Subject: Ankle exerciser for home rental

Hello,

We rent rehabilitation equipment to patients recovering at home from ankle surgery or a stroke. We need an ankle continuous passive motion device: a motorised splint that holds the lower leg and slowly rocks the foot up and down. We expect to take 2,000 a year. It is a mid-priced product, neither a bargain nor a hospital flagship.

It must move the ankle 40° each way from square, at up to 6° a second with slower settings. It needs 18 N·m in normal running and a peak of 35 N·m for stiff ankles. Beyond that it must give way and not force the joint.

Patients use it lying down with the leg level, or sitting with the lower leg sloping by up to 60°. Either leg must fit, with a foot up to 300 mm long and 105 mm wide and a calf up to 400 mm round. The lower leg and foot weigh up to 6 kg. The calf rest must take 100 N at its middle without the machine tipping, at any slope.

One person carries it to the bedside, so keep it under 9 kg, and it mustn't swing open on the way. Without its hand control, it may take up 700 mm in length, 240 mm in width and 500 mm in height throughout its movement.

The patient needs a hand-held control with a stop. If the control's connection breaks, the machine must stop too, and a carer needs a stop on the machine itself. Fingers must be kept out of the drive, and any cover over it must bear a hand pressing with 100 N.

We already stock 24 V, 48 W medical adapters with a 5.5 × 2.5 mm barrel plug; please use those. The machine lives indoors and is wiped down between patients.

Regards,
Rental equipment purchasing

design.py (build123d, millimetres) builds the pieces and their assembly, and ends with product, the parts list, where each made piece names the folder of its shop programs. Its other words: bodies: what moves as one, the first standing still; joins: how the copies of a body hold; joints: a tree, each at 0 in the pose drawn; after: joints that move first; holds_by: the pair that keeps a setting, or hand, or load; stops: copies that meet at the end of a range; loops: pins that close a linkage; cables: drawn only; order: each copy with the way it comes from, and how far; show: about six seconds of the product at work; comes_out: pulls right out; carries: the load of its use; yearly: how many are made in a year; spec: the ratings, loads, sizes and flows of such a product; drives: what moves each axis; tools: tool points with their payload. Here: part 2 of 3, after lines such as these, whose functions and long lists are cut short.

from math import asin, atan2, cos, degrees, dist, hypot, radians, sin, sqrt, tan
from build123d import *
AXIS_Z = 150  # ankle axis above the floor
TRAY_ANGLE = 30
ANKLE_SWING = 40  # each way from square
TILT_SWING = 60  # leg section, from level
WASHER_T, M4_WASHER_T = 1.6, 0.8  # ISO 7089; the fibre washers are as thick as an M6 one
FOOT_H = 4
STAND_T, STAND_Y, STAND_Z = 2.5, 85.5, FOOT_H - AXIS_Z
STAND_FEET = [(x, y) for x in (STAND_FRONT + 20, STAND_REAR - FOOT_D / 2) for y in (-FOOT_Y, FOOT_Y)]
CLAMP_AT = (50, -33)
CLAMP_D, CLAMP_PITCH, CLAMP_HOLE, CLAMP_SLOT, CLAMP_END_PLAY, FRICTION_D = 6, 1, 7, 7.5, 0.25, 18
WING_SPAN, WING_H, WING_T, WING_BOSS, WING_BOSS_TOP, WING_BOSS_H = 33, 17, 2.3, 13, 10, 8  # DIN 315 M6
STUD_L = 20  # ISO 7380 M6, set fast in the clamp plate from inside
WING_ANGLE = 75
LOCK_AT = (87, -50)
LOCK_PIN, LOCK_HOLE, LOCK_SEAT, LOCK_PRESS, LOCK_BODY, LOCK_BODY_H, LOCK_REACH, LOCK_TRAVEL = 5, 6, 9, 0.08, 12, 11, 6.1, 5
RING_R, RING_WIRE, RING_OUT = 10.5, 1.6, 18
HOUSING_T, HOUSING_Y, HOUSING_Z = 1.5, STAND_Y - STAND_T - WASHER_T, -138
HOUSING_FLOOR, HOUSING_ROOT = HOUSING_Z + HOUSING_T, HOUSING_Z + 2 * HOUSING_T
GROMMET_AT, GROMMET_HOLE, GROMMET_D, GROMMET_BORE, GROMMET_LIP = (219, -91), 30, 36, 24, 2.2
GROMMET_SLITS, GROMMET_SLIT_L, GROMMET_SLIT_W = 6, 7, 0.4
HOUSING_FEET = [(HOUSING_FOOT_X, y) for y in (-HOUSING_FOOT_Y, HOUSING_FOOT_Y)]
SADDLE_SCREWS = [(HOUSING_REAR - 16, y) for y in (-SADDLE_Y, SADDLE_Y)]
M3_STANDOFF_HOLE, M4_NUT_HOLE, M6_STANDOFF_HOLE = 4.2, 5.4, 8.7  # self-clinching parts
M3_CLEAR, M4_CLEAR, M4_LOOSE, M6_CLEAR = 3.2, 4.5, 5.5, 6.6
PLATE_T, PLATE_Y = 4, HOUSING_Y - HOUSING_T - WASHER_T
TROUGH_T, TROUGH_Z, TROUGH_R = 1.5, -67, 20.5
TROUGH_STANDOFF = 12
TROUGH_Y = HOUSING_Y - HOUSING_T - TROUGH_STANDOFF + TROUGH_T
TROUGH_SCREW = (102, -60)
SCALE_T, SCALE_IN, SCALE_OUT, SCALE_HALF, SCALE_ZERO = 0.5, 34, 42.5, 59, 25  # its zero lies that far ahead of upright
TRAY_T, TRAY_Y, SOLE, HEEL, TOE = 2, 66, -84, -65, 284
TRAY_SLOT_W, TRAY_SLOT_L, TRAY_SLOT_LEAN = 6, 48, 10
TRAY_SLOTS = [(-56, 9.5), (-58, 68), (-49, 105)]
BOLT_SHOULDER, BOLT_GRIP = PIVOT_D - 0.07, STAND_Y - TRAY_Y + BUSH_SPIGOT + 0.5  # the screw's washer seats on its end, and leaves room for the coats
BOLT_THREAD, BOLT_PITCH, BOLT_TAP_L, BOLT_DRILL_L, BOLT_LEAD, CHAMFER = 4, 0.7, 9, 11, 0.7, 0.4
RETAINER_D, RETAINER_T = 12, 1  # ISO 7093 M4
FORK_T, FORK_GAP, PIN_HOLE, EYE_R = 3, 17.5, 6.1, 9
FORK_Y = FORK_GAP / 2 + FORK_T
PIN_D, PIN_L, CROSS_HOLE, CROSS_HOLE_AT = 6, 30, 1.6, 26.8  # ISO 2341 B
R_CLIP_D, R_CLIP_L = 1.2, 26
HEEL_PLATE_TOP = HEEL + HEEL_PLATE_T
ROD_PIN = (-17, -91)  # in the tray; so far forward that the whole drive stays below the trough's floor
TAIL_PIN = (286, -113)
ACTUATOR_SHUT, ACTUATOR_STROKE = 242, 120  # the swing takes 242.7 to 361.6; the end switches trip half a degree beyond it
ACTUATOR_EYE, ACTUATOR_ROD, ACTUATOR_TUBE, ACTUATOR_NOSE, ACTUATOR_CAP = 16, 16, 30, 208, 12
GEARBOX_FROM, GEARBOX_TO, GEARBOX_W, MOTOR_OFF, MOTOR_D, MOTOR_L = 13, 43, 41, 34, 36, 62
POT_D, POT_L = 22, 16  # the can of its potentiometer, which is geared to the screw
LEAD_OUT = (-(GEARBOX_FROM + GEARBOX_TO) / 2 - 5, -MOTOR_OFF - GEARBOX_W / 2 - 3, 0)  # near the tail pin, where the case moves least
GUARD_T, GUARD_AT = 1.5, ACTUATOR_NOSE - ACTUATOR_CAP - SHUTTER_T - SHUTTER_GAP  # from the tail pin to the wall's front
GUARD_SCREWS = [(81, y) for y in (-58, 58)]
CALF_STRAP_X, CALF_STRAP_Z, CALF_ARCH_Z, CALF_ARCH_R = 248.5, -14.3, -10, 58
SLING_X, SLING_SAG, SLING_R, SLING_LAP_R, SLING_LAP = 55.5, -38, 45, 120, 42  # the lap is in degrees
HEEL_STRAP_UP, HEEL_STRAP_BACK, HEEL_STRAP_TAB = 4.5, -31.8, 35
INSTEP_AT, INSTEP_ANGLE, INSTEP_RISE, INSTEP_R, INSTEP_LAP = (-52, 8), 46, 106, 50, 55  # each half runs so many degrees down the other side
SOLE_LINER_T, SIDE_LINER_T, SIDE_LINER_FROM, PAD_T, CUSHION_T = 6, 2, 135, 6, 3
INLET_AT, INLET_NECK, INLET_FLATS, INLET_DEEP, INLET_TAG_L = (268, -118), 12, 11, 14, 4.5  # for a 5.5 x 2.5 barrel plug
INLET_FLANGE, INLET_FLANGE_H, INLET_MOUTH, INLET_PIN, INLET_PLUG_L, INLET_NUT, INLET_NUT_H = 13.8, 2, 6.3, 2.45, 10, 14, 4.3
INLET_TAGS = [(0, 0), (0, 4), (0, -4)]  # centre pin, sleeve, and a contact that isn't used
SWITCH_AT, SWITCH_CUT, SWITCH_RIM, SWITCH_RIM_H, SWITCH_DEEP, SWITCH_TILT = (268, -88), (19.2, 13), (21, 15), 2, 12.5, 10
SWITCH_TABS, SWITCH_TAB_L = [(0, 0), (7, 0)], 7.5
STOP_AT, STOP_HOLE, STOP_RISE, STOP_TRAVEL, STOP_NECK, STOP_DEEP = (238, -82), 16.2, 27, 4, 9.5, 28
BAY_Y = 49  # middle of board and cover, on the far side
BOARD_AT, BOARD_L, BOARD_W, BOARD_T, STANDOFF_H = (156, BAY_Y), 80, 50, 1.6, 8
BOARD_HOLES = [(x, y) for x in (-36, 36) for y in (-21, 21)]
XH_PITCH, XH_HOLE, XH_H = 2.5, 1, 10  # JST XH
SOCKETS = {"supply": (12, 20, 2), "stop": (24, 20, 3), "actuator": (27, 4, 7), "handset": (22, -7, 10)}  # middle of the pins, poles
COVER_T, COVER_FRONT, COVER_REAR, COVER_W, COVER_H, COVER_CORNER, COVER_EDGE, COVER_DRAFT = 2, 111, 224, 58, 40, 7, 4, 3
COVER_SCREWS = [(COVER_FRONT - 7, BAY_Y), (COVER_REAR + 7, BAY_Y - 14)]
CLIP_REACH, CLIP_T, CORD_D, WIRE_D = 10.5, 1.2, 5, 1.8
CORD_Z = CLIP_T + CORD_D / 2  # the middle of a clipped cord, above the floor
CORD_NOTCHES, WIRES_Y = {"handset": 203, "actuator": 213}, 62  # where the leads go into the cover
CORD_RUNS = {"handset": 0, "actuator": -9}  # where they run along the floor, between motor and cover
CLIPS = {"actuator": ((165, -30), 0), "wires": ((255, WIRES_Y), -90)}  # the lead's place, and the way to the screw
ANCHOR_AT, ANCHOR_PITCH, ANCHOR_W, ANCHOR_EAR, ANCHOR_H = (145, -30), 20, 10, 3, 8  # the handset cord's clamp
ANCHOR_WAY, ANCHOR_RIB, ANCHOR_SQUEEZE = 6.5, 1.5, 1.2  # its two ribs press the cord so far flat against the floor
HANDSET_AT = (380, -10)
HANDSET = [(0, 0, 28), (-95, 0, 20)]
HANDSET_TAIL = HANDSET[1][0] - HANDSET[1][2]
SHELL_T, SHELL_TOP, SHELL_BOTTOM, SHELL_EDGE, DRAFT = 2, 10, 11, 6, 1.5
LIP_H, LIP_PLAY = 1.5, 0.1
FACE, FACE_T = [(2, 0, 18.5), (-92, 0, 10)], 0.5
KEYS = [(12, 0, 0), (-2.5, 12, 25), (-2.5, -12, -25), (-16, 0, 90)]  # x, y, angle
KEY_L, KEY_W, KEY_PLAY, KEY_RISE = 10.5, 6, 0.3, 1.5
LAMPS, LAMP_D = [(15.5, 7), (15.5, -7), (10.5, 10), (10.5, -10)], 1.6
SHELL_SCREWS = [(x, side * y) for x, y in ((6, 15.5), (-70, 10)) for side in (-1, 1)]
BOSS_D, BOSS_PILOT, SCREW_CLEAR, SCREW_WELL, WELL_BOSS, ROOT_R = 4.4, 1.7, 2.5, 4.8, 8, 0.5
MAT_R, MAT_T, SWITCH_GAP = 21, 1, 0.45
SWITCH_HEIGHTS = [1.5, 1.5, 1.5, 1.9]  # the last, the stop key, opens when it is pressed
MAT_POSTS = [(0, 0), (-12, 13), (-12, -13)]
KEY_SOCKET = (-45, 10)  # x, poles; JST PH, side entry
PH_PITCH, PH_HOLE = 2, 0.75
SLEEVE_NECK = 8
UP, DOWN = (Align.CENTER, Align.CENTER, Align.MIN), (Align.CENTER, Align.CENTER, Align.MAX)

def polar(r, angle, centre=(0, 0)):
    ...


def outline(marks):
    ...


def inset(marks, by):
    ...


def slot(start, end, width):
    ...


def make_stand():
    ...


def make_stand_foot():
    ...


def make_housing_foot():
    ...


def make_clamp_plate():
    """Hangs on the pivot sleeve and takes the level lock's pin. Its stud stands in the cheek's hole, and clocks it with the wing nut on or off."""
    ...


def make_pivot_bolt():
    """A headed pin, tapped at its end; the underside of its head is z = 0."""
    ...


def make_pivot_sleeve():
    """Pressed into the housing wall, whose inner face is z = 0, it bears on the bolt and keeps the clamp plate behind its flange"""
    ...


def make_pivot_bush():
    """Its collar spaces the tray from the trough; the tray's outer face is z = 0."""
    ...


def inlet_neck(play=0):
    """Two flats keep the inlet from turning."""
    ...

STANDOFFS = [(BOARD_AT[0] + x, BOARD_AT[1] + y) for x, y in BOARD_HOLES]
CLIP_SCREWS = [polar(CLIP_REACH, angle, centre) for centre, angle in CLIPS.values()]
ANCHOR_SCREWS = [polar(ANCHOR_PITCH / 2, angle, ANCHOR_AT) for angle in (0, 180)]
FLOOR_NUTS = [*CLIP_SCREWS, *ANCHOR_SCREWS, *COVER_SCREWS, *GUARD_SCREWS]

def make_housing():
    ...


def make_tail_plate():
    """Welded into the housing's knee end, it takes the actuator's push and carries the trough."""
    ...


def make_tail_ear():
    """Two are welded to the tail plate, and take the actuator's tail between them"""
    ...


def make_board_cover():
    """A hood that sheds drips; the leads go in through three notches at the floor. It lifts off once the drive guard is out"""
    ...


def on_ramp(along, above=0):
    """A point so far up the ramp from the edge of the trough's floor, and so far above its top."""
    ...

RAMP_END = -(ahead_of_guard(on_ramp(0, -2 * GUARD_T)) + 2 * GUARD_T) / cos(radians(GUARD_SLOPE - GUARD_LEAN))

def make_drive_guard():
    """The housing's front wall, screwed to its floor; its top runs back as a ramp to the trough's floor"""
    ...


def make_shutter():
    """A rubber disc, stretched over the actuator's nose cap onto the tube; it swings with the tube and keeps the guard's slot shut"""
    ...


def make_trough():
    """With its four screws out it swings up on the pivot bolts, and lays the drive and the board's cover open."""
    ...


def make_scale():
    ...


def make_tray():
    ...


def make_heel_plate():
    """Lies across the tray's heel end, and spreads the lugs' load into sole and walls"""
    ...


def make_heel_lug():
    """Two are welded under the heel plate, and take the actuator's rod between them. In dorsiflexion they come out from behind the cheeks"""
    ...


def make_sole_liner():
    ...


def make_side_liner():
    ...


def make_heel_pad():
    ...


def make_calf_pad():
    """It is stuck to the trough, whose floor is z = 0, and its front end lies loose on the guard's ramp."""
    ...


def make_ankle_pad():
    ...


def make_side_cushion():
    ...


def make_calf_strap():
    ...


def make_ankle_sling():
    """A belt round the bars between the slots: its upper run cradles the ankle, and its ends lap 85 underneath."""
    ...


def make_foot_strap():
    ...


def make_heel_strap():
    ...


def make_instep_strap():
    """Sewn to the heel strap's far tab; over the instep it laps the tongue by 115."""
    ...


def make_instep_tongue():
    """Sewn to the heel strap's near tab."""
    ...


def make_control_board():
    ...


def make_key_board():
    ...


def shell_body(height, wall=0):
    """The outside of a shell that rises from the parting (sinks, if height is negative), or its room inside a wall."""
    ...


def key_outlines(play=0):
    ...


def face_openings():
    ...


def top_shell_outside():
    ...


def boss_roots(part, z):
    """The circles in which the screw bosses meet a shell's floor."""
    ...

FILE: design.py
def make_top_shell():
    ceiling = SHELL_TOP - SHELL_T
    with BuildPart() as shell:
        add(top_shell_outside())
        add(shell_body(SHELL_TOP, SHELL_T), mode=Mode.SUBTRACT)
        extrude(outline(inset(HANDSET, SHELL_T / 2)), amount=LIP_H + LIP_PLAY, mode=Mode.SUBTRACT)  # rebate for the lip
        with Locations(*[(x, y, BOARD_T) for x, y in SHELL_SCREWS]):
            Cone(BOSS_D / 2, BOSS_D / 2 + 0.15, ceiling - BOARD_T + 0.5, align=UP)
            fillet(boss_roots(shell, ceiling), ROOT_R)
            Cone(BOSS_PILOT / 2 + 0.04, BOSS_PILOT / 2 - 0.04, ceiling - BOARD_T + 0.1, align=UP, mode=Mode.SUBTRACT)
        extrude(Plane.XY.offset(ceiling) * face_openings(), amount=SHELL_T, mode=Mode.SUBTRACT)
        with Locations(Plane.YZ.offset(HANDSET_TAIL)):
            Cylinder(SLEEVE_NECK / 2, 10, mode=Mode.SUBTRACT)
    return shell.part


def bottom_shell_outside():
    with BuildPart() as outside:
        add(shell_body(-SHELL_BOTTOM))
        with Locations(*[(x, y, -SHELL_T) for x, y in SHELL_SCREWS]):
            Cone(SCREW_WELL / 2 + 0.2, SCREW_WELL / 2, SHELL_BOTTOM - SHELL_T, align=DOWN, mode=Mode.SUBTRACT)
    return outside.part


def make_bottom_shell():
    with BuildPart() as room:
        add(shell_body(-SHELL_BOTTOM, SHELL_T))
        with Locations(*SHELL_SCREWS):
            Cone(WELL_BOSS / 2 + 0.2, WELL_BOSS / 2, SHELL_BOTTOM - 1, align=DOWN, mode=Mode.SUBTRACT)
        fillet(boss_roots(room, SHELL_T - SHELL_BOTTOM), ROOT_R)
    with BuildPart() as shell:
        add(bottom_shell_outside())
        add(room.part, mode=Mode.SUBTRACT)
        with BuildSketch():
            add(outline(inset(HANDSET, SHELL_T / 2 + LIP_PLAY)))
            add(outline(inset(HANDSET, SHELL_T)), mode=Mode.SUBTRACT)
            with Locations((HANDSET_TAIL, 0)):
                Rectangle(10, SLEEVE_NECK + 2, mode=Mode.SUBTRACT)
        extrude(amount=LIP_H)
        with Locations(*SHELL_SCREWS):
            Cylinder(SCREW_CLEAR / 2, SHELL_T, align=DOWN, mode=Mode.SUBTRACT)
        with Locations(Plane.YZ.offset(HANDSET_TAIL)):
            Cylinder(SLEEVE_NECK / 2, 10, mode=Mode.SUBTRACT)
    return shell.part


def face_blank():
    with BuildSketch() as blank:
        add(outline(FACE))
        add(face_openings(), mode=Mode.SUBTRACT)
    return blank.sketch


def make_handset_face():
    with BuildPart() as face:
        extrude(face_blank(), amount=FACE_T)
    return face.part


def make_keypad():
    """A silicone mat under the shell: it stands on posts, and each key bends it down onto its switch."""
    underside = SHELL_TOP - SHELL_T - MAT_T
    with BuildPart() as keypad:
        with BuildSketch(Plane.XY.offset(underside)):
            Circle(MAT_R)
            with Locations(*SHELL_SCREWS[:2]):
                Circle(BOSS_D / 2 + ROOT_R + 0.3, mode=Mode.SUBTRACT)
            with Locations(*LAMPS):
                Circle(LAMP_D * 0.75, mode=Mode.SUBTRACT)
        extrude(amount=MAT_T)
        extrude(Plane.XY.offset(underside + MAT_T) * key_outlines(), amount=SHELL_T + KEY_RISE)
        fillet(keypad.edges().group_by(Axis.Z)[-1], 1)
        for (x, y, _), height in zip(KEYS, SWITCH_HEIGHTS):
            with Locations((x, y, underside)):
                Cone(1.5, 2, underside - BOARD_T - height - SWITCH_GAP, align=DOWN)
        with Locations(*[(x, y, underside) for x, y in MAT_POSTS]):
            Cone(1.5, 1.8, underside - BOARD_T, align=DOWN)
    return keypad.part


# ---------------------------------------------------------------- Bought units
def make_actuator_case():
    """Tail eye, gearbox, tube, motor and potentiometer. The tail pin is the y axis, the rod leaves toward -x, the motor lies at -y."""
    with BuildPart() as case:
        with BuildSketch(Plane.YZ.offset(-GEARBOX_FROM)):
            add(slot((-MOTOR_OFF, 0), (0, 0), GEARBOX_W))
        extrude(amount=GEARBOX_FROM - GEARBOX_TO)
        fillet(case.edges().group_by(Axis.X)[0] + case.edges().group_by(Axis.X)[-1], 2)
        with BuildSketch(Plane.YZ.offset(-GEARBOX_FROM - 12)):  # the joint of the gear cover
            add(slot((-MOTOR_OFF, 0), (0, 0), GEARBOX_W + 1))
            add(slot((-MOTOR_OFF, 0), (0, 0), GEARBOX_W - 1), mode=Mode.SUBTRACT)
        extrude(amount=-0.6, mode=Mode.SUBTRACT)
        with BuildSketch(Plane.XZ):
            add(slot((-GEARBOX_FROM, 0), (0, 0), ACTUATOR_EYE))
            Circle(PIN_HOLE / 2, mode=Mode.SUBTRACT)
        extrude(amount=ACTUATOR_ROD / 2, both=True)
        with Locations(Plane.YZ.offset(-ACTUATOR_NOSE)):
            Cylinder(ACTUATOR_TUBE / 2, ACTUATOR_NOSE - GEARBOX_TO, align=UP)
            Cylinder(ACTUATOR_TUBE / 2 + 1, ACTUATOR_CAP, align=UP)  # nose cap with the wiper
            Cylinder(ACTUATOR_ROD / 2 + 0.1, ACTUATOR_NOSE - GEARBOX_TO, align=UP, mode=Mode.SUBTRACT)
        with Locations(Plane.YZ.offset(-GEARBOX_TO).location * Pos(-MOTOR_OFF, 0)):
            Cylinder(MOTOR_D / 2, MOTOR_L, align=DOWN)
            fillet(case.edges().filter_by_position(Axis.X, -GEARBOX_TO - MOTOR_L - 0.1, -GEARBOX_TO - MOTOR_L + 0.1).filter_by(GeomType.CIRCLE), 3)
        with Locations(Plane.YZ.offset(-GEARBOX_FROM).location * Pos(-MOTOR_OFF, 0)):
            Cylinder(POT_D / 2, POT_L, align=UP)
        with Locations(Pos(*LEAD_OUT) * Rot(90, 0, 0)):
            Cylinder(4.5, 6, align=DOWN)  # the lead's sleeve
    return case.part


def make_actuator_rod():
    """Its pin is the y axis."""
    with BuildPart() as rod:
        with Locations(Plane.YZ.offset(-ACTUATOR_EYE / 2)):
            Cylinder(ACTUATOR_ROD / 2, ACTUATOR_SHUT - GEARBOX_TO + ACTUATOR_EYE / 2, align=UP)
        chamfer(rod.edges().group_by(Axis.X)[0], 1.5)
        with Locations(Plane.XZ):
            Hole(PIN_HOLE / 2)
    return rod.part


def make_clevis_pin():
    with BuildPart() as pin:
        Cylinder(PIN_D / 2, PIN_L, align=DOWN)
        Cylinder(5, 2, align=UP)
        chamfer(pin.edges().group_by(Axis.Z)[0] + pin.edges().group_by(Axis.Z)[-1], 0.8)
        with Locations(Pos(0, 0, -CROSS_HOLE_AT) * Rot(90, 0, 0)):
            Hole(CROSS_HOLE / 2)
    return pin.part


def make_r_clip():
    """The pin that it holds is the z axis; its straight leg lies along x in the cross hole, with the loop at -x."""
    grip, loop, knee, high = (PIN_D + R_CLIP_D) / 2, 2.4 * R_CLIP_D, 2 * R_CLIP_D, 3.2 * R_CLIP_D
    side = sqrt((grip + knee) ** 2 - high ** 2)  # the knees before and behind the pin have their centres at (-side, high) and (side, high)
    back = -side - sqrt((knee + loop) ** 2 - (high - loop) ** 2)
    f, g = loop / (loop + knee), grip / (grip + knee)
    tip = R_CLIP_L + back - loop - R_CLIP_D / 2
    with BuildPart() as clip:
        with BuildLine() as wire:
            run = Line((tip, 0), (back, 0))
            for end in ((back - f * (side + back), loop + f * (high - loop)), (-g * side, g * high), (g * side, g * high), (side + 0.77 * knee, high - 0.64 * knee)):
                run = TangentArc(run @ 1, end, tangent=run % 1)
        with BuildSketch(Plane((tip, 0, 0), z_dir=(-1, 0, 0))):
            Circle(R_CLIP_D / 2)
        sweep(path=wire.line)
    return clip.part


def make_wing_nut():
    lobe = WING_SPAN / 6
    with BuildPart() as wing:
        Cone(WING_BOSS / 2, WING_BOSS_TOP / 2, WING_BOSS_H, align=UP)
        with BuildSketch(Plane.XZ):
            add([outline([(side * 3.8, 4, 2.8), (side * (WING_SPAN / 2 - lobe), WING_H - lobe, lobe)]) for side in (-1, 1)])
        extrude(amount=WING_T / 2, both=True)
        Hole(CLAMP_D / 2)
    return wing.part


def make_lock_body():
    with BuildPart() as body:
        Cylinder(LOCK_BODY / 2, LOCK_BODY_H, align=UP)
        chamfer(body.edges().group_by(Axis.Z)[-1], 1.5)
        with BuildSketch():
            RegularPolygon(LOCK_BODY / 2, 6, major_radius=False)
        extrude(amount=4)
        Cylinder((LOCK_SEAT + LOCK_PRESS) / 2, HOUSING_T, align=DOWN)
        Hole(LOCK_PIN / 2 + 0.03)
    return body.part


def make_lock_pin():
    """Pin, head and pull ring."""
    with BuildPart() as pin:
        with Locations((0, 0, LOCK_BODY_H)):
            Cylinder(LOCK_PIN / 2, LOCK_BODY_H + LOCK_REACH, align=DOWN)
            Cylinder(3.5, RING_OUT + 3 - LOCK_BODY_H, align=UP)
        chamfer(pin.edges().group_by(Axis.Z)[0] + pin.edges().group_by(Axis.Z)[-1], 0.8)
        with Locations((0, -RING_R, RING_OUT)):
            Torus(RING_R, RING_WIRE / 2)
    return pin.part


def make_lock_tag():
    """The yellow finger tag, clipped across the ring."""
    with BuildPart() as tag:
        with BuildSketch(Plane.XY.offset(RING_OUT)):
            with Locations((0, -RING_R)):
                Circle(RING_R - RING_WIRE / 2)
            with Locations((0, -RING_R - 4.5)):
                Rectangle(2 * RING_R, 8, mode=Mode.INTERSECT)
        extrude(amount=RING_WIRE / 2, both=True)
    return tag.part


def make_cord_grommet():
    """The wall's outer face is z = 0; a skin, slit in a star round the cord's hole, closes the bore."""
    with BuildPart() as ring:
        with Locations((0, 0, GROMMET_LIP / 2), (0, 0, -HOUSING_T - GROMMET_LIP / 2)):
            Cylinder(GROMMET_D / 2, GROMMET_LIP)
        fillet(ring.edges(), 0.4 * GROMMET_LIP)
        Cylinder(GROMMET_HOLE / 2, HOUSING_T, align=DOWN)
        Hole(GROMMET_BORE / 2)
        Cylinder(GROMMET_BORE / 2, GROMMET_LIP / 2, align=UP)
        Hole(CORD_D / 2)
        with PolarLocations(GROMMET_SLIT_L / 2, GROMMET_SLITS):
            Box(GROMMET_SLIT_L, GROMMET_SLIT_W, 2 * GROMMET_LIP, mode=Mode.SUBTRACT)
    return ring.part


def make_cord_sleeve():
    """Moulded on the handset's lead; its groove lies in the shells' notch."""
    with BuildPart() as sleeve:
        with BuildSketch(Plane.XZ):
            Polygon((CORD_D / 2, -4.5), (5.2, -4.5), (5.2, -3), (SLEEVE_NECK / 2, -3), (SLEEVE_NECK / 2, 0), (5, 0), (3.2, 16), (CORD_D / 2, 16), align=None)
        revolve(axis=Axis.Z)
    return sleeve.part


def make_cord_clip():
    """The cord runs along y; the screw is at +x."""
    loop = CORD_D / 2 + CLIP_T
    with BuildPart() as clip:
        with BuildSketch(Plane.XZ):
            with Locations((0, loop)):
                Circle(loop)
            Rectangle(CLIP_REACH + 5, 2 * CLIP_T, align=Align.MIN)
            with Locations((0, loop)):
                Circle(CORD_D / 2, mode=Mode.SUBTRACT)
        extrude(amount=5, both=True)
        with Locations((CLIP_REACH, 0)):
            Hole(2.2)
    return clip.part


def make_cord_clamp():
    """A bridge between two screws; the cord runs along y under its ribs, and the floor is z = 0."""
    with BuildPart() as clamp:
        with BuildSketch():
            SlotCenterToCenter(ANCHOR_PITCH, ANCHOR_W)
        extrude(amount=ANCHOR_EAR)
        Box(ANCHOR_PITCH - ANCHOR_W, ANCHOR_W, ANCHOR_H, align=UP)
        fillet(clamp.edges().filter_by(Axis.Y).group_by(Axis.Z)[-1], 2)
        Box(ANCHOR_WAY, ANCHOR_W, CORD_D, align=UP, mode=Mode.SUBTRACT)
        with Locations((0, 0, CORD_D)):
            with GridLocations(0, ANCHOR_W / 2, 1, 2):
                Box(ANCHOR_WAY, ANCHOR_RIB, ANCHOR_SQUEEZE, align=DOWN)
        with GridLocations(ANCHOR_PITCH, 0, 2, 1):
            Hole(M4_CLEAR / 2)
    return clamp.part


def make_inlet():
    """The wall's outer face is z = 0."""
    with BuildPart() as inlet:
        extrude(inlet_neck(), amount=-INLET_DEEP)
        Cylinder(INLET_FLANGE / 2, INLET_FLANGE_H, align=UP)
        chamfer(inlet.edges().group_by(Axis.Z)[-1], 0.5)
        with Locations((0, 0, INLET_FLANGE_H)):
            Cylinder(INLET_MOUTH / 2, INLET_PLUG_L, align=DOWN, mode=Mode.SUBTRACT)
        with Locations((0, 0, INLET_FLANGE_H - INLET_PLUG_L)):
            Cylinder(INLET_PIN / 2, INLET_PLUG_L - 1, align=UP)
        with Locations(*[(x, y, -INLET_DEEP) for x, y in INLET_TAGS]):
            Box(2.2, 0.4, INLET_TAG_L, align=DOWN)
    return inlet.part


def make_switch_body():
    """The wall's outer face is z = 0."""
    length, width = SWITCH_CUT
    with BuildPart() as body:
        with BuildSketch():
            RectangleRounded(*SWITCH_RIM, 1)
        extrude(amount=SWITCH_RIM_H)
        chamfer(body.edges().group_by(Axis.Z)[-1], 0.5)
        Box(length - 0.3, width - 0.3, SWITCH_DEEP, align=DOWN)
        with BuildSketch(Plane.XZ):  # snap wedges at both ends
            end = length / 2 - 0.2
            Polygon((end, -0.8), (end + 0.75, -2.9), (end, -8), align=None)
            mirror(about=Plane.YZ)
        extrude(amount=3, both=True)
        with Locations((0, 0, -4.6)):  # the rocker's well
            Box(length - 2.3, width - 1.7, SWITCH_DEEP, align=UP, mode=Mode.SUBTRACT)
        with Locations(Pos(0, 0, SWITCH_RIM_H / 2) * Rot(90, 0, 0)):
            Cylinder(0.65, width - 0.8, mode=Mode.SUBTRACT)
        with Locations(*[(x, y, -SWITCH_DEEP) for x, y in SWITCH_TABS]):
            Box(0.8, 4.8, SWITCH_TAB_L, align=DOWN)
    return body.part


def make_rocker():
    """Its pivots are the y axis."""
    length, width = SWITCH_CUT
    r, top = length / 2 - 1.3, SWITCH_RIM_H / 2 + 0.3
    rim = top + r * tan(radians(SWITCH_TILT))
    with BuildPart() as rocker:
        with BuildSketch(Plane.XZ):
            Circle(r)
            Polygon((0, top), (-r, rim), (-r, -2), (r, -2), (r, rim), align=None, mode=Mode.INTERSECT)
        extrude(amount=width / 2 - 1, both=True)
        with Locations(Plane.XZ):
            Cylinder(0.6, width - 0.9)
    return rocker.part


STOP_BLOCK_W, STOP_BLOCK_L, STOP_TAB_L = 8.8, 17.8, 6
STOP_TABS = [(x, y * STOP_BLOCK_W / 2) for y in (1, -1) for x in (-6.7, 6.7)]  # the first two are the opening contact's


def make_stop_body():
    """The panel's outer face is z = 0."""
    with BuildPart() as body:
        Cylinder(10, 5, align=UP)
        fillet(body.edges().group_by(Axis.Z)[-1], 1.2)
        Cylinder(8, STOP_NECK, align=DOWN)
        with Locations((0, 0, 5)):
            Cylinder(6.6, STOP_TRAVEL + 2, align=DOWN, mode=Mode.SUBTRACT)
    return body.part


def make_stop_contacts():
    """They clip onto the body once its ring nut is on."""
    with BuildPart() as contacts:
        with BuildSketch(Plane.XY.offset(-STOP_NECK)):
            RectangleRounded(20, 20, 2)
        extrude(amount=-6)
        with Locations((0, 0, -STOP_NECK)):
            with GridLocations(0, STOP_BLOCK_W, 1, 2):
                Box(STOP_BLOCK_L, STOP_BLOCK_W - 0.3, STOP_DEEP - STOP_NECK, align=DOWN)
        with Locations(*[(x, y, -STOP_DEEP) for x, y in STOP_TABS]):
            Box(0.5, 2.8, STOP_TAB_L, align=DOWN)
    return contacts.part


def make_stop_head():
    with BuildPart() as head:
        with Locations((0, 0, STOP_RISE)):
            Cylinder(15, 14, align=DOWN)
        fillet(head.edges().group_by(Axis.Z)[-1], 7)
        fillet(head.edges().group_by(Axis.Z)[0], 1.5)
        with Locations((0, 0, STOP_TRAVEL + 0.2)):
            Cylinder(6.56, STOP_RISE - 7, align=UP)
    return head.part


STOP_NUT_AT, STOP_NUT_H = 2, 4


def make_stop_nut():
    with BuildPart() as ring:
        with Locations((0, 0, -STOP_NUT_AT)):
            Cylinder(10, STOP_NUT_H, align=DOWN)
        with PolarLocations(10, 12):
            Hole(1)
        Hole(8)
    return ring.part


def make_socket(poles):
    """JST XH header; the board's top is z = 0. Two slots in its front take the plug's keys."""
    span = (poles - 1) * XH_PITCH
    with BuildPart() as socket:
        with Locations((0, -0.5, 0)):
            Box(span + 4.9, 5.75, 7, align=UP)
        with Locations((0, -0.5, 2)):
            Box(span + 3.3, 4.2, 5, align=UP, mode=Mode.SUBTRACT)
        with Locations((-span / 2, 2, 3), (span / 2, 2, 3)):
            Box(1.2, 1, 4, align=UP, mode=Mode.SUBTRACT)
        with GridLocations(XH_PITCH, 0, poles, 1):
            Box(0.64, 0.64, 3.4, align=DOWN)
    return socket.part


def make_plug(poles):
    span = (poles - 1) * XH_PITCH
    with BuildPart() as plug:
        with Locations((0, -0.5, 2)):
            Box(span + 3.2, 4.1, XH_H - 2, align=UP)
        with Locations((-span / 2, 1.9, 3.2), (span / 2, 1.9, 3.2)):
            Box(1, 0.8, XH_H - 3.2, align=UP)
    return plug.part


KEY_PLUG_OUT = 9


def make_key_socket():
    """JST PH side-entry header, open toward -x."""
    span = (KEY_SOCKET[1] - 1) * PH_PITCH
    with BuildPart() as socket:
        with Locations((-2.45, 0, 0)):
            Box(7.6, span + 3.9, 4.8, align=UP)
        with Locations((-3.75, 0, 0.6)):
            Box(5, span + 2.9, 3.6, align=UP, mode=Mode.SUBTRACT)
        with GridLocations(0, PH_PITCH, 1, KEY_SOCKET[1]):
            Box(0.5, 0.5, 3.4, align=DOWN)
    return socket.part


def make_key_plug():
    with BuildPart() as plug:
        with Locations((-1.25, 0, 0.65)):
            Box(KEY_PLUG_OUT - 1.25, (KEY_SOCKET[1] - 1) * PH_PITCH + 2.8, 3.5, align=(Align.MAX, Align.CENTER, Align.MIN))
    return plug.part


# ---------------------------------------------------------------- Standard parts
def washer(bore, outer, thickness):
    with BuildPart() as ring:
        Cylinder(outer / 2, thickness, align=UP)
        Hole(bore / 2)
    return ring.part


def round_head_screw(d, length, head, height, key=0):
    """A button head with a hexagon socket, or without a key a pan head with a cross recess."""
    with BuildPart() as screw:
        Cylinder(head / 2, height, align=UP)
        fillet(screw.edges().group_by(Axis.Z)[-1], (0.85 if key else 0.55) * height)
        Cylinder(d / 2, length, align=DOWN)
        chamfer(screw.edges().group_by(Axis.Z)[0], 0.1 * d)
        with BuildSketch(Plane.XY.offset(height)):
            if key:
                RegularPolygon(key / 2, 6, major_radius=False)
            else:
                Rectangle(0.5 * head, 0.12 * head)
                Rectangle(0.12 * head, 0.5 * head)
        extrude(amount=-0.6 * height, mode=Mode.SUBTRACT)
    return screw.part


def nut(d, flats, height):
    with BuildPart() as body:
        with BuildSketch():
            RegularPolygon(flats / 2, 6, major_radius=False)
        extrude(amount=height)
        Hole(d / 2)
    return body.part


def clinch_nut(d, shank, outer, height):
    with BuildPart() as body:
        Cylinder(outer / 2, height, align=UP)
        Cylinder(shank / 2, 0.9, align=DOWN)
        Hole(d / 2)
    return body.part


# ---------------------------------------------------------------- Places
def spot(frame, *point):
    """A point of a frame, in the product's coordinates."""
    return [round(v, 3) for v in (frame * Pos(*point)).position]


def way(frame, *direction):
    return [round(v, 4) for v in (Location((0, 0, 0), frame.orientation) * Pos(*direction)).position]


def on_side(side, y, centre=(0, 0), frame=None):
    """On the near (-1) or far (1) side, y from the middle, with z pointing outward."""
    return (frame or AXIS) * Pos(centre[0], side * y, centre[1]) * Rot(-90 * side, 0, 0)


def on_wall(side, outer, thickness, frame=None):
    """Lays a flat piece, drawn in x and z of the machine, with its outer face at that distance from the middle."""
    return (frame or AXIS) * Pos(0, outer if side > 0 else thickness - outer, 0) * Rot(90, 0, 0)


def across_tray(centre, angle):
    """For a strap whose loop stands at that angle to the sole's normal."""
    return TRAY * Plane((centre[0], 0, centre[1]), x_dir=(0, 1, 0), z_dir=(sin(radians(angle)), 0, -cos(radians(angle)))).location


NEAR, FAR = SIDES = (-1, 1)
OVER = Rot(180, 0, 0)
AXIS = Pos(0, 0, AXIS_Z)
TRAY = AXIS * Rot(0, TRAY_ANGLE, 0)
ROD_EYE, TAIL_EYE = spot(TRAY, ROD_PIN[0], 0, ROD_PIN[1]), spot(AXIS, TAIL_PIN[0], 0, TAIL_PIN[1])
ACTUATOR_L = dist(ROD_EYE, TAIL_EYE)
ACTUATOR = Pos(*TAIL_EYE) * Rot(0, degrees(asin((ROD_EYE[2] - TAIL_EYE[2]) / ACTUATOR_L)), 0)
PINS = [on_side(FAR, FORK_Y, frame=Pos(*TAIL_EYE)), on_side(NEAR, FORK_Y, frame=Pos(*ROD_EYE))]  # under their heads
UNDERSIDE, FLOOR = AXIS * Pos(0, 0, HOUSING_Z), AXIS * Pos(0, 0, HOUSING_FLOOR)
BOARD = UNDERSIDE * Pos(*BOARD_AT, STANDOFF_H)
PLUGS = {name: BOARD * Pos(x, y, BOARD_T) for name, (x, y, _) in SOCKETS.items()}
INLET, SWITCH = on_side(FAR, HOUSING_Y, INLET_AT), on_side(FAR, HOUSING_Y, SWITCH_AT)
CLIPPED = {name: FLOOR * Pos(*centre) * Rot(0, 0, angle) for name, (centre, angle) in CLIPS.items()}
ANCHOR = FLOOR * Pos(*ANCHOR_AT)
STOP = on_side(FAR, HOUSING_Y, STOP_AT)
LOCK = on_side(NEAR, HOUSING_Y, LOCK_AT)
REMOTE = Pos(*HANDSET_AT, SHELL_BOTTOM) * Rot(0, 0, 90)

if __name__ == "__main__":
    stand_foot, housing_foot, clamp_plate, bolt, bush = make_stand_foot(), make_housing_foot(), make_clamp_plate(), make_pivot_bolt(), make_pivot_bush()
    dial, side_liner, cushion, wing_nut, heel_lug = make_scale(), make_side_liner(), make_side_cushion(), make_wing_nut(), make_heel_lug()
    tail_ear, clevis_pin, r_clip, cord_clip, sleeve, ankle_pad = make_tail_ear(), make_clevis_pin(), make_r_clip(), make_cord_clip(), make_pivot_sleeve(), make_ankle_pad()
    retainer, friction_washer = washer(4.3, RETAINER_D, RETAINER_T), washer(6.4, FRICTION_D, WASHER_T)
    m6_washer, m4_washer = washer(6.4, 12, WASHER_T), washer(4.3, 9, M4_WASHER_T)
    m6_standoff, m3_standoff = washer(6, M6_STANDOFF_HOLE, TROUGH_STANDOFF), washer(3, M3_STANDOFF_HOLE, STANDOFF_H)
    m4_clinch, stud = clinch_nut(4, M4_NUT_HOLE, 7.9, 2), round_head_screw(CLAMP_D, STUD_L, 10.5, 3.3, key=4)
    m6_screw, m4_screw = round_head_screw(6, 12, 10.5, 3.3, key=4), round_head_screw(4, 8, 7.6, 2.2, key=2.5)
    m3_screw, tapping_screw = round_head_screw(3, 6, 5.6, 2.4), round_head_screw(2.2, 9.5, 4.2, 1.8)
    assembly = Compound(children=[
        AXIS * make_stand(),  # Stand-1
        *[Pos(x, y, FOOT_H) * stand_foot for x, y in STAND_FEET],  # Stand foot
        *[on_side(s, STAND_Y) * bolt for s in SIDES],  # Pivot bolt
        *[on_side(s, STAND_Y - BOLT_GRIP) * OVER * retainer for s in SIDES],  # Pivot washer
        *[on_side(s, STAND_Y - BOLT_GRIP - RETAINER_T) * OVER * m4_screw for s in SIDES],  # Pivot screw
        *[on_wall(s, PLATE_Y, PLATE_T) * clamp_plate for s in SIDES],  # Clamp plate
        *[on_side(s, PLATE_Y - PLATE_T, CLAMP_AT) * OVER * stud for s in SIDES],  # Clamp stud
        *[on_side(s, y, CLAMP_AT) * friction_washer for y in (HOUSING_Y, PLATE_Y) for s in SIDES],  # Friction washer
        *[on_side(s, STAND_Y, CLAMP_AT) * m6_washer for s in SIDES],  # Wing washer
        *[on_side(s, STAND_Y + WASHER_T, CLAMP_AT) * Rot(0, 0, -s * WING_ANGLE) * wing_nut for s in SIDES],  # Wing nut

        AXIS * make_housing(),  # Housing-1
        *[on_side(s, HOUSING_Y - HOUSING_T) * OVER * sleeve for s in SIDES],  # Pivot sleeve
        AXIS * make_tail_plate(),  # Tail plate-1
        *[on_wall(s, FORK_Y, FORK_T) * tail_ear for s in SIDES],  # Tail ear
        *[UNDERSIDE * Pos(x, y) * housing_foot for x, y in HOUSING_FEET],  # Housing foot
        *[UNDERSIDE * Pos(x, y) * OVER * m4_clinch for x, y in FLOOR_NUTS],  # M4 clinch nut
        *[AXIS * Pos(x, y, TROUGH_Z - FORK_T) * OVER * m4_clinch for x, y in SADDLE_SCREWS],  # M4 clinch nut
        *[UNDERSIDE * Pos(x, y) * m3_standoff for x, y in STANDOFFS],  # Board standoff
        LOCK * make_lock_body(),  # Lock body-1
        LOCK * make_lock_pin(),  # Lock pin-1
        LOCK * make_lock_tag(),  # Lock tag-1
        on_side(NEAR, HOUSING_Y, GROMMET_AT) * make_cord_grommet(),  # Cord grommet-1

        INLET * make_inlet(),  # Inlet-1

        INLET * Pos(0, 0, -HOUSING_T) * OVER * nut(INLET_NECK, INLET_NUT, INLET_NUT_H),  # Inlet nut-1
        SWITCH * make_switch_body(),  # Switch body-1
        SWITCH * Pos(0, 0, SWITCH_RIM_H / 2) * Rot(0, -SWITCH_TILT, 0) * make_rocker(),  # Rocker-1
        STOP * make_stop_body(),  # Stop body-1
        STOP * make_stop_head(),  # Stop head-1
        STOP * Pos(0, 0, STOP_NUT_AT - HOUSING_T) * make_stop_nut(),  # Stop nut-1
        STOP * make_stop_contacts(),  # Stop contacts-1
        BOARD * make_control_board(),  # Control board-1
        *[BOARD * Pos(x, y, BOARD_T) * m3_screw for x, y in BOARD_HOLES],  # Board screw
        PLUGS["supply"] * make_socket(SOCKETS["supply"][2]),  # Supply socket-1
        PLUGS["supply"] * make_plug(SOCKETS["supply"][2]),  # Supply plug-1
        PLUGS["stop"] * make_socket(SOCKETS["stop"][2]),  # Stop socket-1
        PLUGS["stop"] * make_plug(SOCKETS["stop"][2]),  # Stop plug-1
        PLUGS["actuator"] * make_socket(SOCKETS["actuator"][2]),  # Actuator socket-1
        PLUGS["actuator"] * make_plug(SOCKETS["actuator"][2]),  # Actuator plug-1
        PLUGS["handset"] * make_socket(SOCKETS["handset"][2]),  # Handset socket-1
        PLUGS["handset"] * make_plug(SOCKETS["handset"][2]),  # Handset plug-1
        *[place * cord_clip for place in CLIPPED.values()],  # Cord clip
        *[FLOOR * Pos(x, y, 2 * CLIP_T) * m4_washer for x, y in CLIP_SCREWS],  # M4 washer
        *[FLOOR * Pos(x, y, 2 * CLIP_T + M4_WASHER_T) * m4_screw for x, y in CLIP_SCREWS],  # M4 screw
        ANCHOR * make_cord_clamp(),  # Cord clamp-1
        *[FLOOR * Pos(x, y, ANCHOR_EAR) * m4_washer for x, y in ANCHOR_SCREWS],  # M4 washer
        *[FLOOR * Pos(x, y, ANCHOR_EAR + M4_WASHER_T) * m4_screw for x, y in ANCHOR_SCREWS],  # M4 screw
        FLOOR * make_board_cover(),  # Board cover-1
        *[FLOOR * Pos(x, y, COVER_T) * m4_washer for x, y in COVER_SCREWS],  # M4 washer
        *[FLOOR * Pos(x, y, COVER_T + M4_WASHER_T) * m4_screw for x, y in COVER_SCREWS],  # M4 screw
        AXIS * make_drive_guard(),  # Drive guard-1
        *[FLOOR * Pos(x, y, GUARD_T) * m4_washer for x, y in GUARD_SCREWS],  # M4 washer
        *[FLOOR * Pos(x, y, GUARD_T + M4_WASHER_T) * m4_screw for x, y in GUARD_SCREWS],  # M4 screw

        ACTUATOR * make_actuator_case(),  # Actuator case-1
        ACTUATOR * Pos(-ACTUATOR_L, 0, 0) * make_actuator_rod(),  # Actuator rod-1
        ACTUATOR * Plane.YZ.offset(ACTUATOR_CAP - ACTUATOR_NOSE).location * make_shutter(),  # Shutter-1
        *[pin * clevis_pin for pin in PINS],  # Clevis pin
        *[pin * Pos(0, 0, -2 * FORK_Y) * OVER * m6_washer for pin in PINS],  # M6 washer
        *[pin * Pos(0, 0, -CROSS_HOLE_AT) * Rot(0, 0, 90) * r_clip for pin in PINS],  # R-clip

        AXIS * make_trough(),  # Trough-1
        *[on_side(s, TROUGH_Y - TROUGH_T, TROUGH_SCREW) * m6_standoff for s in SIDES],  # Trough standoff
        *[on_side(s, HOUSING_Y, TROUGH_SCREW) * m6_washer for s in SIDES],  # M6 washer
        *[on_side(s, HOUSING_Y + WASHER_T, TROUGH_SCREW) * m6_screw for s in SIDES],  # Trough screw
        *[AXIS * Pos(x, y, TROUGH_Z + TROUGH_T) * m4_washer for x, y in SADDLE_SCREWS],  # M4 washer
        *[AXIS * Pos(x, y, TROUGH_Z + TROUGH_T + M4_WASHER_T) * m4_screw for x, y in SADDLE_SCREWS],  # M4 screw
        *[on_side(s, TROUGH_Y) * Rot(0, 0, -s * (90 + SCALE_ZERO)) * dial for s in SIDES],  # Scale
        AXIS * Pos(0, 0, TROUGH_Z + TROUGH_T) * make_calf_pad(),  # Calf pad-1
        *[on_wall(s, TROUGH_Y - TROUGH_T, CUSHION_T) * cushion for s in SIDES],  # Side cushion
        AXIS * Plane.YZ.offset(CALF_STRAP_X).location * make_calf_strap(),  # Calf strap-1
        AXIS * Plane.YZ.offset(SLING_X).location * make_ankle_sling(),  # Ankle sling-1

        TRAY * make_tray(),  # Tray-1
        TRAY * Pos(0, 0, HEEL) * make_heel_plate(),  # Heel plate-1
        *[on_wall(s, FORK_Y, FORK_T, TRAY) * heel_lug for s in SIDES],  # Heel lug
        *[on_side(s, TRAY_Y) * bush for s in SIDES],  # Pivot bush
        TRAY * Plane((SOLE + TRAY_T, 0, 0), x_dir=(0, 0, 1), z_dir=(1, 0, 0)).location * make_sole_liner(),  # Sole liner-1
        *[on_wall(s, TRAY_Y - TRAY_T, SIDE_LINER_T, TRAY) * side_liner for s in SIDES],  # Side liner
        TRAY * Pos(0, 0, HEEL_PLATE_TOP) * make_heel_pad(),  # Heel pad-1
        *[on_side(s, TRAY_Y - TRAY_T) * OVER * ankle_pad for s in SIDES],  # Ankle pad
        across_tray(TRAY_SLOTS[2], TRAY_SLOT_LEAN) * make_foot_strap(),  # Foot strap-1
        across_tray(polar(HEEL_STRAP_UP, 90 + TRAY_SLOT_LEAN, TRAY_SLOTS[0]), TRAY_SLOT_LEAN) * make_heel_strap(),  # Heel strap-1
        across_tray(INSTEP_AT, INSTEP_ANGLE) * make_instep_strap(),  # Instep strap-1
        across_tray(INSTEP_AT, INSTEP_ANGLE) * make_instep_tongue(),  # Instep tongue-1

        REMOTE * make_bottom_shell(),  # Bottom shell-1
        REMOTE * make_top_shell(),  # Top shell-1
        REMOTE * Pos(0, 0, SHELL_TOP - FACE_T) * make_handset_face(),  # Handset face-1
        REMOTE * make_keypad(),  # Keypad-1
        REMOTE * make_key_board(),  # Key board-1
        REMOTE * Pos(KEY_SOCKET[0], 0, BOARD_T) * make_key_socket(),  # Key socket-1
        REMOTE * Pos(KEY_SOCKET[0], 0, BOARD_T) * make_key_plug(),  # Key plug-1
        REMOTE * Pos(HANDSET_TAIL, 0, 0) * Rot(0, -90, 0) * make_cord_sleeve(),  # Cord sleeve-1
        *[REMOTE * Pos(x, y, -SHELL_T) * OVER * tapping_screw for x, y in SHELL_SCREWS],  # Shell screw
    ])


# ---------------------------------------------------------------- The product
def copies(name, *numbers):
    return [f"{name}-{n}" for n in numbers or (1,)]


def ones(*names):
    return [f"{name}-1" for name in names]


def made(folder, material, finish, **more):
    return {"folder": folder, "material": material, "finish": finish, **more}


def unit(name, material, finish, grams, **more):
    return {"bought": name, "material": material, "finish": finish, "grams": grams, **more}


def thread(male, d, pitch, start, end, centre=(0, 0)):
    return {"male": male, "d": d, "pitch": pitch, "from": [*centre, start], "to": [*centre, end]}


def put(names, source=None, travel=30, **more):
    step = {"put": [names] if isinstance(names, str) else names, **more}
    return {**step, "from": source, "travel": travel} if source else step


def each_side(name, first=1, inward=False, travel=30):
    """A near and a far copy, each put from outside, or from the middle."""
    return [put(f"{name}-{first + k}", [0, -side if inward else side, 0], travel) for k, side in enumerate(SIDES)]


def lead(d, finish, *points):
    return {"d": d, "finish": finish, "through": [list(point) for point in points]}


def at(frame, point, direction, body="leg"):
    return body, spot(frame, *point), way(frame, *direction)


def plug_top(name, aside=0):
    return at(PLUGS[name], (aside, -0.5, XH_H), (0, 0, -1))


def clipped(name, aside=0, up=0):
    """Into a cord clip and out of it, toward the cover."""
    sense = 1 if CLIPS[name][1] == 0 else -1
    return [at(CLIPPED[name], (aside, sense * y, CORD_Z + up), (0, sense, 0)) for y in (-5, 5)]


def anchored():
    """Through the cord clamp, toward the cover."""
    return [at(ANCHOR, (0, side * ANCHOR_W / 2, CORD_D / 2), (0, 1, 0)) for side in SIDES]


def cord_to_board(name, start):
    """From the x of its clip or clamp along the floor under the actuator, into the cover and up behind the board to its plug."""
    x, (plug_x, plug_y, _) = CORD_NOTCHES[name], spot(PLUGS[name], 0, -0.5, 0)
    return [at(FLOOR, ((start + x) / 2, CORD_RUNS[name], CORD_Z), (1, 0, 0)), at(FLOOR, (x, BAY_Y - COVER_W / 2, CORD_Z), (0, 1, 0)), at(FLOOR, (x, plug_y, 19), (0, 0, 1)),
            at(FLOOR, ((x + plug_x) / 2, plug_y, COVER_H - COVER_T - 4), (-1, 0, 0)), plug_top(name)]


def wire_to_board(name, pin, aside, up):
    """From the clip into the cover's rear notch, and over to a pin of its plug."""
    plug_x, plug_y, _ = spot(PLUGS[name], pin, 0, 0)
    return [*clipped("wires", aside, up), at(FLOOR, (COVER_REAR - COVER_T, WIRES_Y + aside, CORD_Z + up), (-1, 0, 0)),
            at(FLOOR, (plug_x + 10, plug_y + 2 * aside, 28 + 2 * up), (-1, 0, 0)), plug_top(name, pin)]


def inlet_tag(number):
    return at(INLET, (*INLET_TAGS[number], -INLET_DEEP - INLET_TAG_L), (0, 0, -1))


def switch_tab(number, leaving=True):
    return at(SWITCH, (*SWITCH_TABS[number], -SWITCH_DEEP - SWITCH_TAB_L), (0, 0, -1 if leaving else 1))


WHITE, BLUE, GREY = "#e6e6ee paint", "#1f86d2", "#b4b4c2"
DRIVE = "electric linear actuator 24 V 1.5 A, 750 N, 10 mm/s, stroke 120, 242 drawn in, continuous duty, self-locking screw, two end switches with diodes, 10k position potentiometer, two Hall sensors"
PLUNGER = "self-clinching index plunger with pull ring and tag, pin 5, travel 5, with rest position"
BARREL = "panel socket for a 5.5 x 2.5 DC plug, 24 V 5 A, with M12 x 1 nut"
ROCKER = "snap-in rocker switch, one pole, 6 A, for a 19.2 x 13 cut-out"
STOPPER = "emergency stop button 16 mm, 30 mm head, twist release, 1 NC"
CONNECTORS = {f"{name.capitalize()} {part}": unit(f"connector JST XH {poles}-pole 3 A, header and keyed plug", "pa6", "white plastic", round(0.1 + 0.1 * poles, 1))
              for name, (_, _, poles) in SOCKETS.items() for part in ("socket", "plug")}
SOCKET_COPIES = [f"{name.capitalize()} socket-1" for name in SOCKETS]
LEG_COUNTS = {"Pivot sleeve": 2, "Tail ear": 2, "Housing foot": 2, "Trough standoff": 2, "Trough screw": 2, "Scale": 2, "Side cushion": 2,
              "Cord clip": len(CLIPS), "Board standoff": 4, "Board screw": 4, **dict.fromkeys(("M4 washer", "M4 screw", "M4 clinch nut"), len(FLOOR_NUTS) + len(SADDLE_SCREWS))}
ON_GUARD, ON_SADDLE = (7, 8), (9, 10)  # the numbers of their M4 nuts, washers and screws
CLINCHED = [*copies("M4 clinch nut", *range(1, len(FLOOR_NUTS) + 1)), *copies("Board standoff", 1, 2, 3, 4)]  # in the housing's floor
ABOVE, BELOW, FRONT, BEHIND = [0, 0, 1], [0, 0, -1], [-1, 0, 0], [1, 0, 0]
OFF_SOLE, TO_HEEL, OVER_ROD = way(TRAY, 1, 0, 0), way(TRAY, 0, 0, -1), way(ACTUATOR, -1, 0, 0)
UNCLAMPED = {"near clamp": 180, "far clamp": 180, "lock": LOCK_TRAVEL}
GUARD_LOAD = on_ramp(RAMP_END / 2)
PLANTAR, DORSAL = -ANKLE_SWING - TRAY_ANGLE, ANKLE_SWING - TRAY_ANGLE

product = {
    "name": "Ankle continuous passive motion trainer",
    "yearly": 2000,
    "pieces": {
        "Stand": made("stand", "mild steel S235", WHITE),
        "Housing": made("housing", "steel DC01", WHITE),
        "Trough": made("trough", "steel DC01", WHITE),
        "Drive guard": made("drive_guard", "steel DC01", WHITE),
        "Shutter": made("shutter", "rubber EPDM", "black rubber"),
        "Tray": made("tray", "steel DC01", WHITE),
        "Heel plate": made("heel_plate", "mild steel S235", WHITE),
        "Heel lug": made("heel_lug", "mild steel S235", WHITE),
        "Tail plate": made("tail_plate", "mild steel S235", WHITE),
        "Tail ear": made("tail_ear", "mild steel S235", WHITE),
        "Clamp plate": made("clamp_plate", "mild steel S235", "zinc steel", threads=[thread(False, CLAMP_D, CLAMP_PITCH, 0, PLATE_T, CLAMP_AT)]),
        "Board cover": made("board_cover", "ABS", "#c8c8ce plastic"),
        "Pivot bolt": made("pivot_bolt", "stainless steel 303", "stainless steel", threads=[thread(False, BOLT_THREAD, BOLT_PITCH, -BOLT_GRIP, BOLT_TAP_L - BOLT_GRIP)]),
        "Pivot sleeve": made("pivot_sleeve", "phosphor bronze", "bronze"),
        "Pivot bush": made("pivot_bush", "phosphor bronze", "bronze"),
        "Stand foot": made("stand_foot", "rubber EPDM", "#232a52 rubber"),
        "Housing foot": made("housing_foot", "rubber EPDM", f"{BLUE} rubber"),
        "Scale": made("scale", "ABS", f"{BLUE} plastic"),
        "Sole liner": made("sole_liner", "foam", f"{BLUE} foam"),
        "Side liner": made("side_liner", "foam", f"{BLUE} foam"),
        "Side cushion": made("side_cushion", "foam", f"{BLUE} foam"),
        "Ankle pad": made("ankle_pad", "foam", f"{BLUE} foam"),
        "Heel pad": made("heel_pad", "foam", "#55555f foam"),
        "Calf pad": made("calf_pad", "foam", "#3c3c46 foam"),
        "Calf strap": made("calf_strap", "fabric", f"{GREY} fabric"),
        "Foot strap": made("foot_strap", "fabric", f"{GREY} fabric"),
        "Heel strap": made("heel_strap", "fabric", f"{GREY} fabric"),
        "Instep strap": made("instep_strap", "fabric", "#9a96a4 fabric"),
        "Instep tongue": made("instep_tongue", "fabric", "#9a96a4 fabric"),
        "Ankle sling": made("ankle_sling", "fabric", "#585866 fabric"),
        "Control board": made("control_board", "FR4", "green"),
        "Key board": made("key_board", "FR4", "green"),
        "Top shell": made("top_shell", "ABS", "black plastic"),
        "Bottom shell": made("bottom_shell", "ABS", "black plastic"),
        "Handset face": made("handset_face", "PET", "#d8b878 plastic"),
        "Keypad": made("keypad", "silicone", "black rubber"),

        "Actuator case": unit(DRIVE, "aluminium, zinc and steel", "aluminium", 700),
        "Actuator rod": unit(DRIVE, "stainless steel", "chrome", 180),
        "Inlet": unit(BARREL, "pa6, glass-filled", "black plastic", 2.6, threads=[thread(True, INLET_NECK, 1, -INLET_DEEP, 0)]),
        "Inlet nut": unit(BARREL, "brass, nickel-plated", "nickel", 2.1, threads=[thread(False, INLET_NECK, 1, 0, INLET_NUT_H)]),
        "Switch body": unit(ROCKER, "pa66", "black plastic", 2.8),
        "Rocker": unit(ROCKER, "pa66", "black plastic", 0.9),
        "Stop body": unit(STOPPER, "pa6", "black plastic", 5, threads=[thread(True, 16, 1, -STOP_NECK, -0.5)]),
        "Stop head": unit(STOPPER, "pa6", "red plastic", 6),
        "Stop nut": unit(STOPPER, "pa6", "grey plastic", 1.5, threads=[thread(False, 16, 1, -STOP_NUT_AT - STOP_NUT_H, -STOP_NUT_AT)]),
        "Stop contacts": unit(STOPPER, "pa6", "grey plastic", 5),
        "Lock body": unit(PLUNGER, "stainless steel", "chrome", 8),
        "Lock pin": unit(PLUNGER, "stainless steel", "chrome", 6),
        "Lock tag": unit(PLUNGER, "pvc", "#d8cf52 plastic", 0.3),
        "Wing nut": unit("wing nut M6, German form, span 33, steel", "mild steel", "zinc steel", 8.9, threads=[thread(False, CLAMP_D, CLAMP_PITCH, 0, WING_BOSS_H)]),
        "Clevis pin": unit("clevis pin ISO2341 B 6 x 30, 1.6 mm cross hole, zinc-plated", "free-cutting steel", "zinc steel", 7.8),
        "R-clip": unit("R-clip 1.2 mm, for 5 to 6 mm pin, zinc-plated", "spring steel", "zinc steel", 0.55, flexible=True),
        "Pivot washer": unit("large or penny washer ISO7093 M4, 12 x 1, zinc steel", "mild steel", "zinc steel", 0.77),
        "Friction washer": unit("vulcanised fibre washer 6.4 x 18 x 1.6, self-adhesive", "vulcanised fibre", "#8a8a8e plastic", 0.4),
        "Cord grommet": unit("rubber membrane grommet for a 30 mm hole, 1.5 mm panel", "rubber", "black rubber", 4.5, flexible=True),
        "Cord sleeve": unit("strain relief sleeve for a 5 mm cord, 8 mm hole", "rubber", "black rubber", 1),
        "Cord clip": unit("nylon P-clip 5 mm, 10 wide, M4, black", "pa6", "black plastic", 0.6, flexible=True),
        "Cord clamp": unit("nylon cord anchorage with two ribs, for a 4.5 to 6 mm cord, two M4 screws 20 apart, holds 100 N", "pa6", "black plastic", 1.2),
        **CONNECTORS,
        "Key socket": unit("connector JST PH 10-pole, side entry, header and keyed plug", "pa6", "white plastic", 0.7),
        "Key plug": unit("connector JST PH 10-pole, side entry, header and keyed plug", "pa6", "white plastic", 0.6),
        "Wing washer": {"bought": "ISO7089 M6"},
        "M6 washer": {"bought": "ISO7089 M6"},
        "M4 washer": {"bought": "ISO7089 M4"},
        "Clamp stud": {"bought": f"ISO7380 M6x{STUD_L}", "finish": "stainless steel"},  # seated on its head, with a high-strength thread locker
        # These four kinds of screw are set with a medium thread locker
        "Pivot screw": {"bought": "ISO7380 M4x8", "finish": "stainless steel"},
        "Trough screw": {"bought": "ISO7380 M6x12", "finish": "stainless steel"},
        "M4 screw": {"bought": "ISO7380 M4x8"},
        "Board screw": {"bought": "ISO7045 M3x6"},
        "Shell screw": {"bought": "TAPPING 2.2x9.5"},
        "M4 clinch nut": {"bought": "CLINCH M4"},
        "Trough standoff": {"bought": f"STANDOFF M6x{TROUGH_STANDOFF}"},
        "Board standoff": {"bought": f"STANDOFF M3x{STANDOFF_H}"},
    },
    "bodies": {
        "stand": ["Stand-1"],
        "leg": [*ones("Housing", "Tail plate", "Lock body", "Cord grommet", "Inlet", "Inlet nut", "Switch body", "Board cover", "Stop body", "Stop nut", "Stop contacts", "Control board",
                      "Cord clamp", "Clevis pin", "R-clip", "Trough", "Drive guard", "Calf pad", "Calf strap", "Ankle sling", *CONNECTORS),
                *[copy for name, count in LEG_COUNTS.items() for copy in copies(name, *range(1, count + 1))], *copies("M6 washer", 1, 3, 4)],
        "foot": [*ones("Tray", "Heel plate", "Sole liner", "Heel pad", "Foot strap", "Heel strap", "Instep strap", "Instep tongue"),
                 *[copy for name in ("Heel lug", "Pivot bush", "Side liner", "Ankle pad") for copy in copies(name, 1, 2)], "Clevis pin-2", "M6 washer-2", "R-clip-2"],
        "actuator": ones("Actuator case", "Shutter"),
        "rod": ones("Actuator rod"),
        "near wing": ["Wing nut-1"],
        "far wing": ["Wing nut-2"],
        "lock pin": ones("Lock pin", "Lock tag"),
        "stop head": ones("Stop head"),
        "rocker": ones("Rocker"),
    },
    "joins": [
        # MIG fillets, before the powder coat
        ["Tail plate-1", "Housing-1", "weld"], *[[copy, "Tail plate-1", "weld"] for copy in copies("Tail ear", 1, 2)],
        ["Heel plate-1", "Tray-1", "weld"], *[[copy, "Heel plate-1", "weld"] for copy in copies("Heel lug", 1, 2)],
        *[[copy, "Tray-1", "press"] for copy in copies("Pivot bush", 1, 2)], *[[copy, "Housing-1", "press"] for copy in copies("Pivot sleeve", 1, 2)],
        # Self-clinching parts, set after the coat in masked holes: the sheet flows into a groove in each shank
        *[[copy, "Trough-1", "press"] for copy in copies("Trough standoff", 1, 2)],
        *[[copy, "Housing-1", "press"] for copy in [*CLINCHED, "Lock body-1"]],
        *[[copy, "Tail plate-1", "press"] for copy in copies("M4 clinch nut", *ON_SADDLE)],
        # Rubber lips and the switch's wedges, squeezed through their holes
        *[[copy, "Stand-1", "snap"] for copy in copies("Stand foot", 1, 2, 3, 4)],
        *[[copy, "Housing-1", "snap"] for copy in [*copies("Housing foot", 1, 2), *ones("Cord grommet", "Switch body")]],
        ["Shutter-1", "Actuator case-1", "press"],  # by its own stretch, behind the nose cap
        # Scales, liners, pads, friction washers and the handset's face are self-adhesive
        *[[copy, "Trough-1", "glue"] for copy in [*copies("Scale", 1, 2), *copies("Side cushion", 1, 2), "Calf pad-1"]],
        *[[copy, "Tray-1", "glue"] for copy in [*copies("Side liner", 1, 2), *copies("Ankle pad", 1, 2), "Sole liner-1"]],
        ["Heel pad-1", "Heel plate-1", "glue"], ["Handset face-1", "Top shell-1", "glue"],
        *[[f"Friction washer-{n}", "Stand-1", "glue"] for n in (1, 2)], *[[f"Friction washer-{n + 2}", f"Clamp plate-{n}", "glue"] for n in (1, 2)],
        # The straps aren't knotted: each is threaded through its slots, round its channel or the bars between them, and closes by hook and loop
        ["Calf strap-1", "Trough-1", "tie"], ["Foot strap-1", "Tray-1", "tie"], ["Heel strap-1", "Tray-1", "tie"], ["Ankle sling-1", "Trough-1", "tie"],
        *[[copy, "Heel strap-1", "sew"] for copy in ones("Instep strap", "Instep tongue")],  # box stitches; the 44 cm2 of their lap hold 350 N, against 195 N at peak torque
        *[[copy, "Control board-1", "solder"] for copy in SOCKET_COPIES], ["Key socket-1", "Key board-1", "solder"],
    ],
    "joints": [
        # Each wing nut, at 1.6 N m by hand, pulls 1300 N: four fibre faces at 60 mm hold 110 N m, against 26 N m of leg section and leg.
        {"name": "tilt", "type": "hinge", "on": "stand", "moves": "leg", "at": [0, 0, AXIS_Z], "axis": [0, -1, 0], "range": [0, TILT_SWING], "after": UNCLAMPED,
         "holds_by": ["Friction washer-1", "Housing-1"]},
        {"name": "ankle", "type": "hinge", "on": "leg", "moves": "foot", "at": [0, 0, AXIS_Z], "axis": [0, 1, 0], "range": [PLANTAR, DORSAL], "after": {"tilt": 0}},
        {"name": "swing", "type": "hinge", "on": "leg", "moves": "actuator", "at": TAIL_EYE, "axis": [0, 1, 0]},  # the loop swings it 5 degrees; it can't turn all round
        {"name": "stroke", "type": "slide", "on": "actuator", "moves": "rod", "at": ROD_EYE, "axis": OVER_ROD,
         "range": [round(ACTUATOR_SHUT - ACTUATOR_L, 2), round(ACTUATOR_SHUT + ACTUATOR_STROKE - ACTUATOR_L, 2)]},
        *[{"name": f"{name} clamp", "type": "screw", "on": "stand", "moves": f"{name} wing", "at": spot(on_side(side, STAND_Y, CLAMP_AT), 0, 0, 0), "axis": [0, side, 0],
           "pitch": CLAMP_PITCH, "range": [0, 9 * 360], "comes_out": True} for name, side in (("near", NEAR), ("far", FAR))],
        {"name": "lock", "type": "slide", "on": "leg", "moves": "lock pin", "at": spot(LOCK, 0, 0, 0), "axis": [0, NEAR, 0], "range": [0, LOCK_TRAVEL]},  # let go, it rides up the ramp and drops in at level
        {"name": "stop", "type": "slide", "on": "leg", "moves": "stop head", "at": spot(STOP, 0, 0, 0), "axis": [0, -FAR, 0], "range": [0, STOP_TRAVEL]},  # it latches, and a twist frees it
        {"name": "power", "type": "hinge", "on": "leg", "moves": "rocker", "at": spot(SWITCH, 0, 0, SWITCH_RIM_H / 2), "axis": way(SWITCH, 0, 1, 0), "range": [0, 2 * SWITCH_TILT],
         "holds_by": ["Rocker-1", "Switch body-1"]},
    ],
    "stops": [{"joint": "tilt", "at": angle, "between": ["Housing-1", "Clamp stud-1"]} for angle in (0, TILT_SWING)],
    "loops": [{"between": ["rod", "foot"], "at": ROD_EYE, "axis": [0, 1, 0]}],
    # The bridge's limit on the push rises as the lever shrinks, and gives 35 N m throughout: 380 N on the full 92.6 mm, 507 N on the 69 mm that are left at full dorsiflexion.
    # 10 mm/s would give 6 to 8.4 degrees a second; by the Hall pulses the controller keeps to 2, 4 or 6.
    "drives": [{"joint": "ankle", "by": ["Actuator case-1", "Actuator rod-1"], "rated": 18, "peak": 35, "speed": 6}],
    "tools": [{"on": "Tray-1", "at": spot(TRAY, SOLE + TRAY_T + SOLE_LINER_T, 0, 130), "payload_kg": 6}],  # lower leg and foot, all taken at the ball of the foot
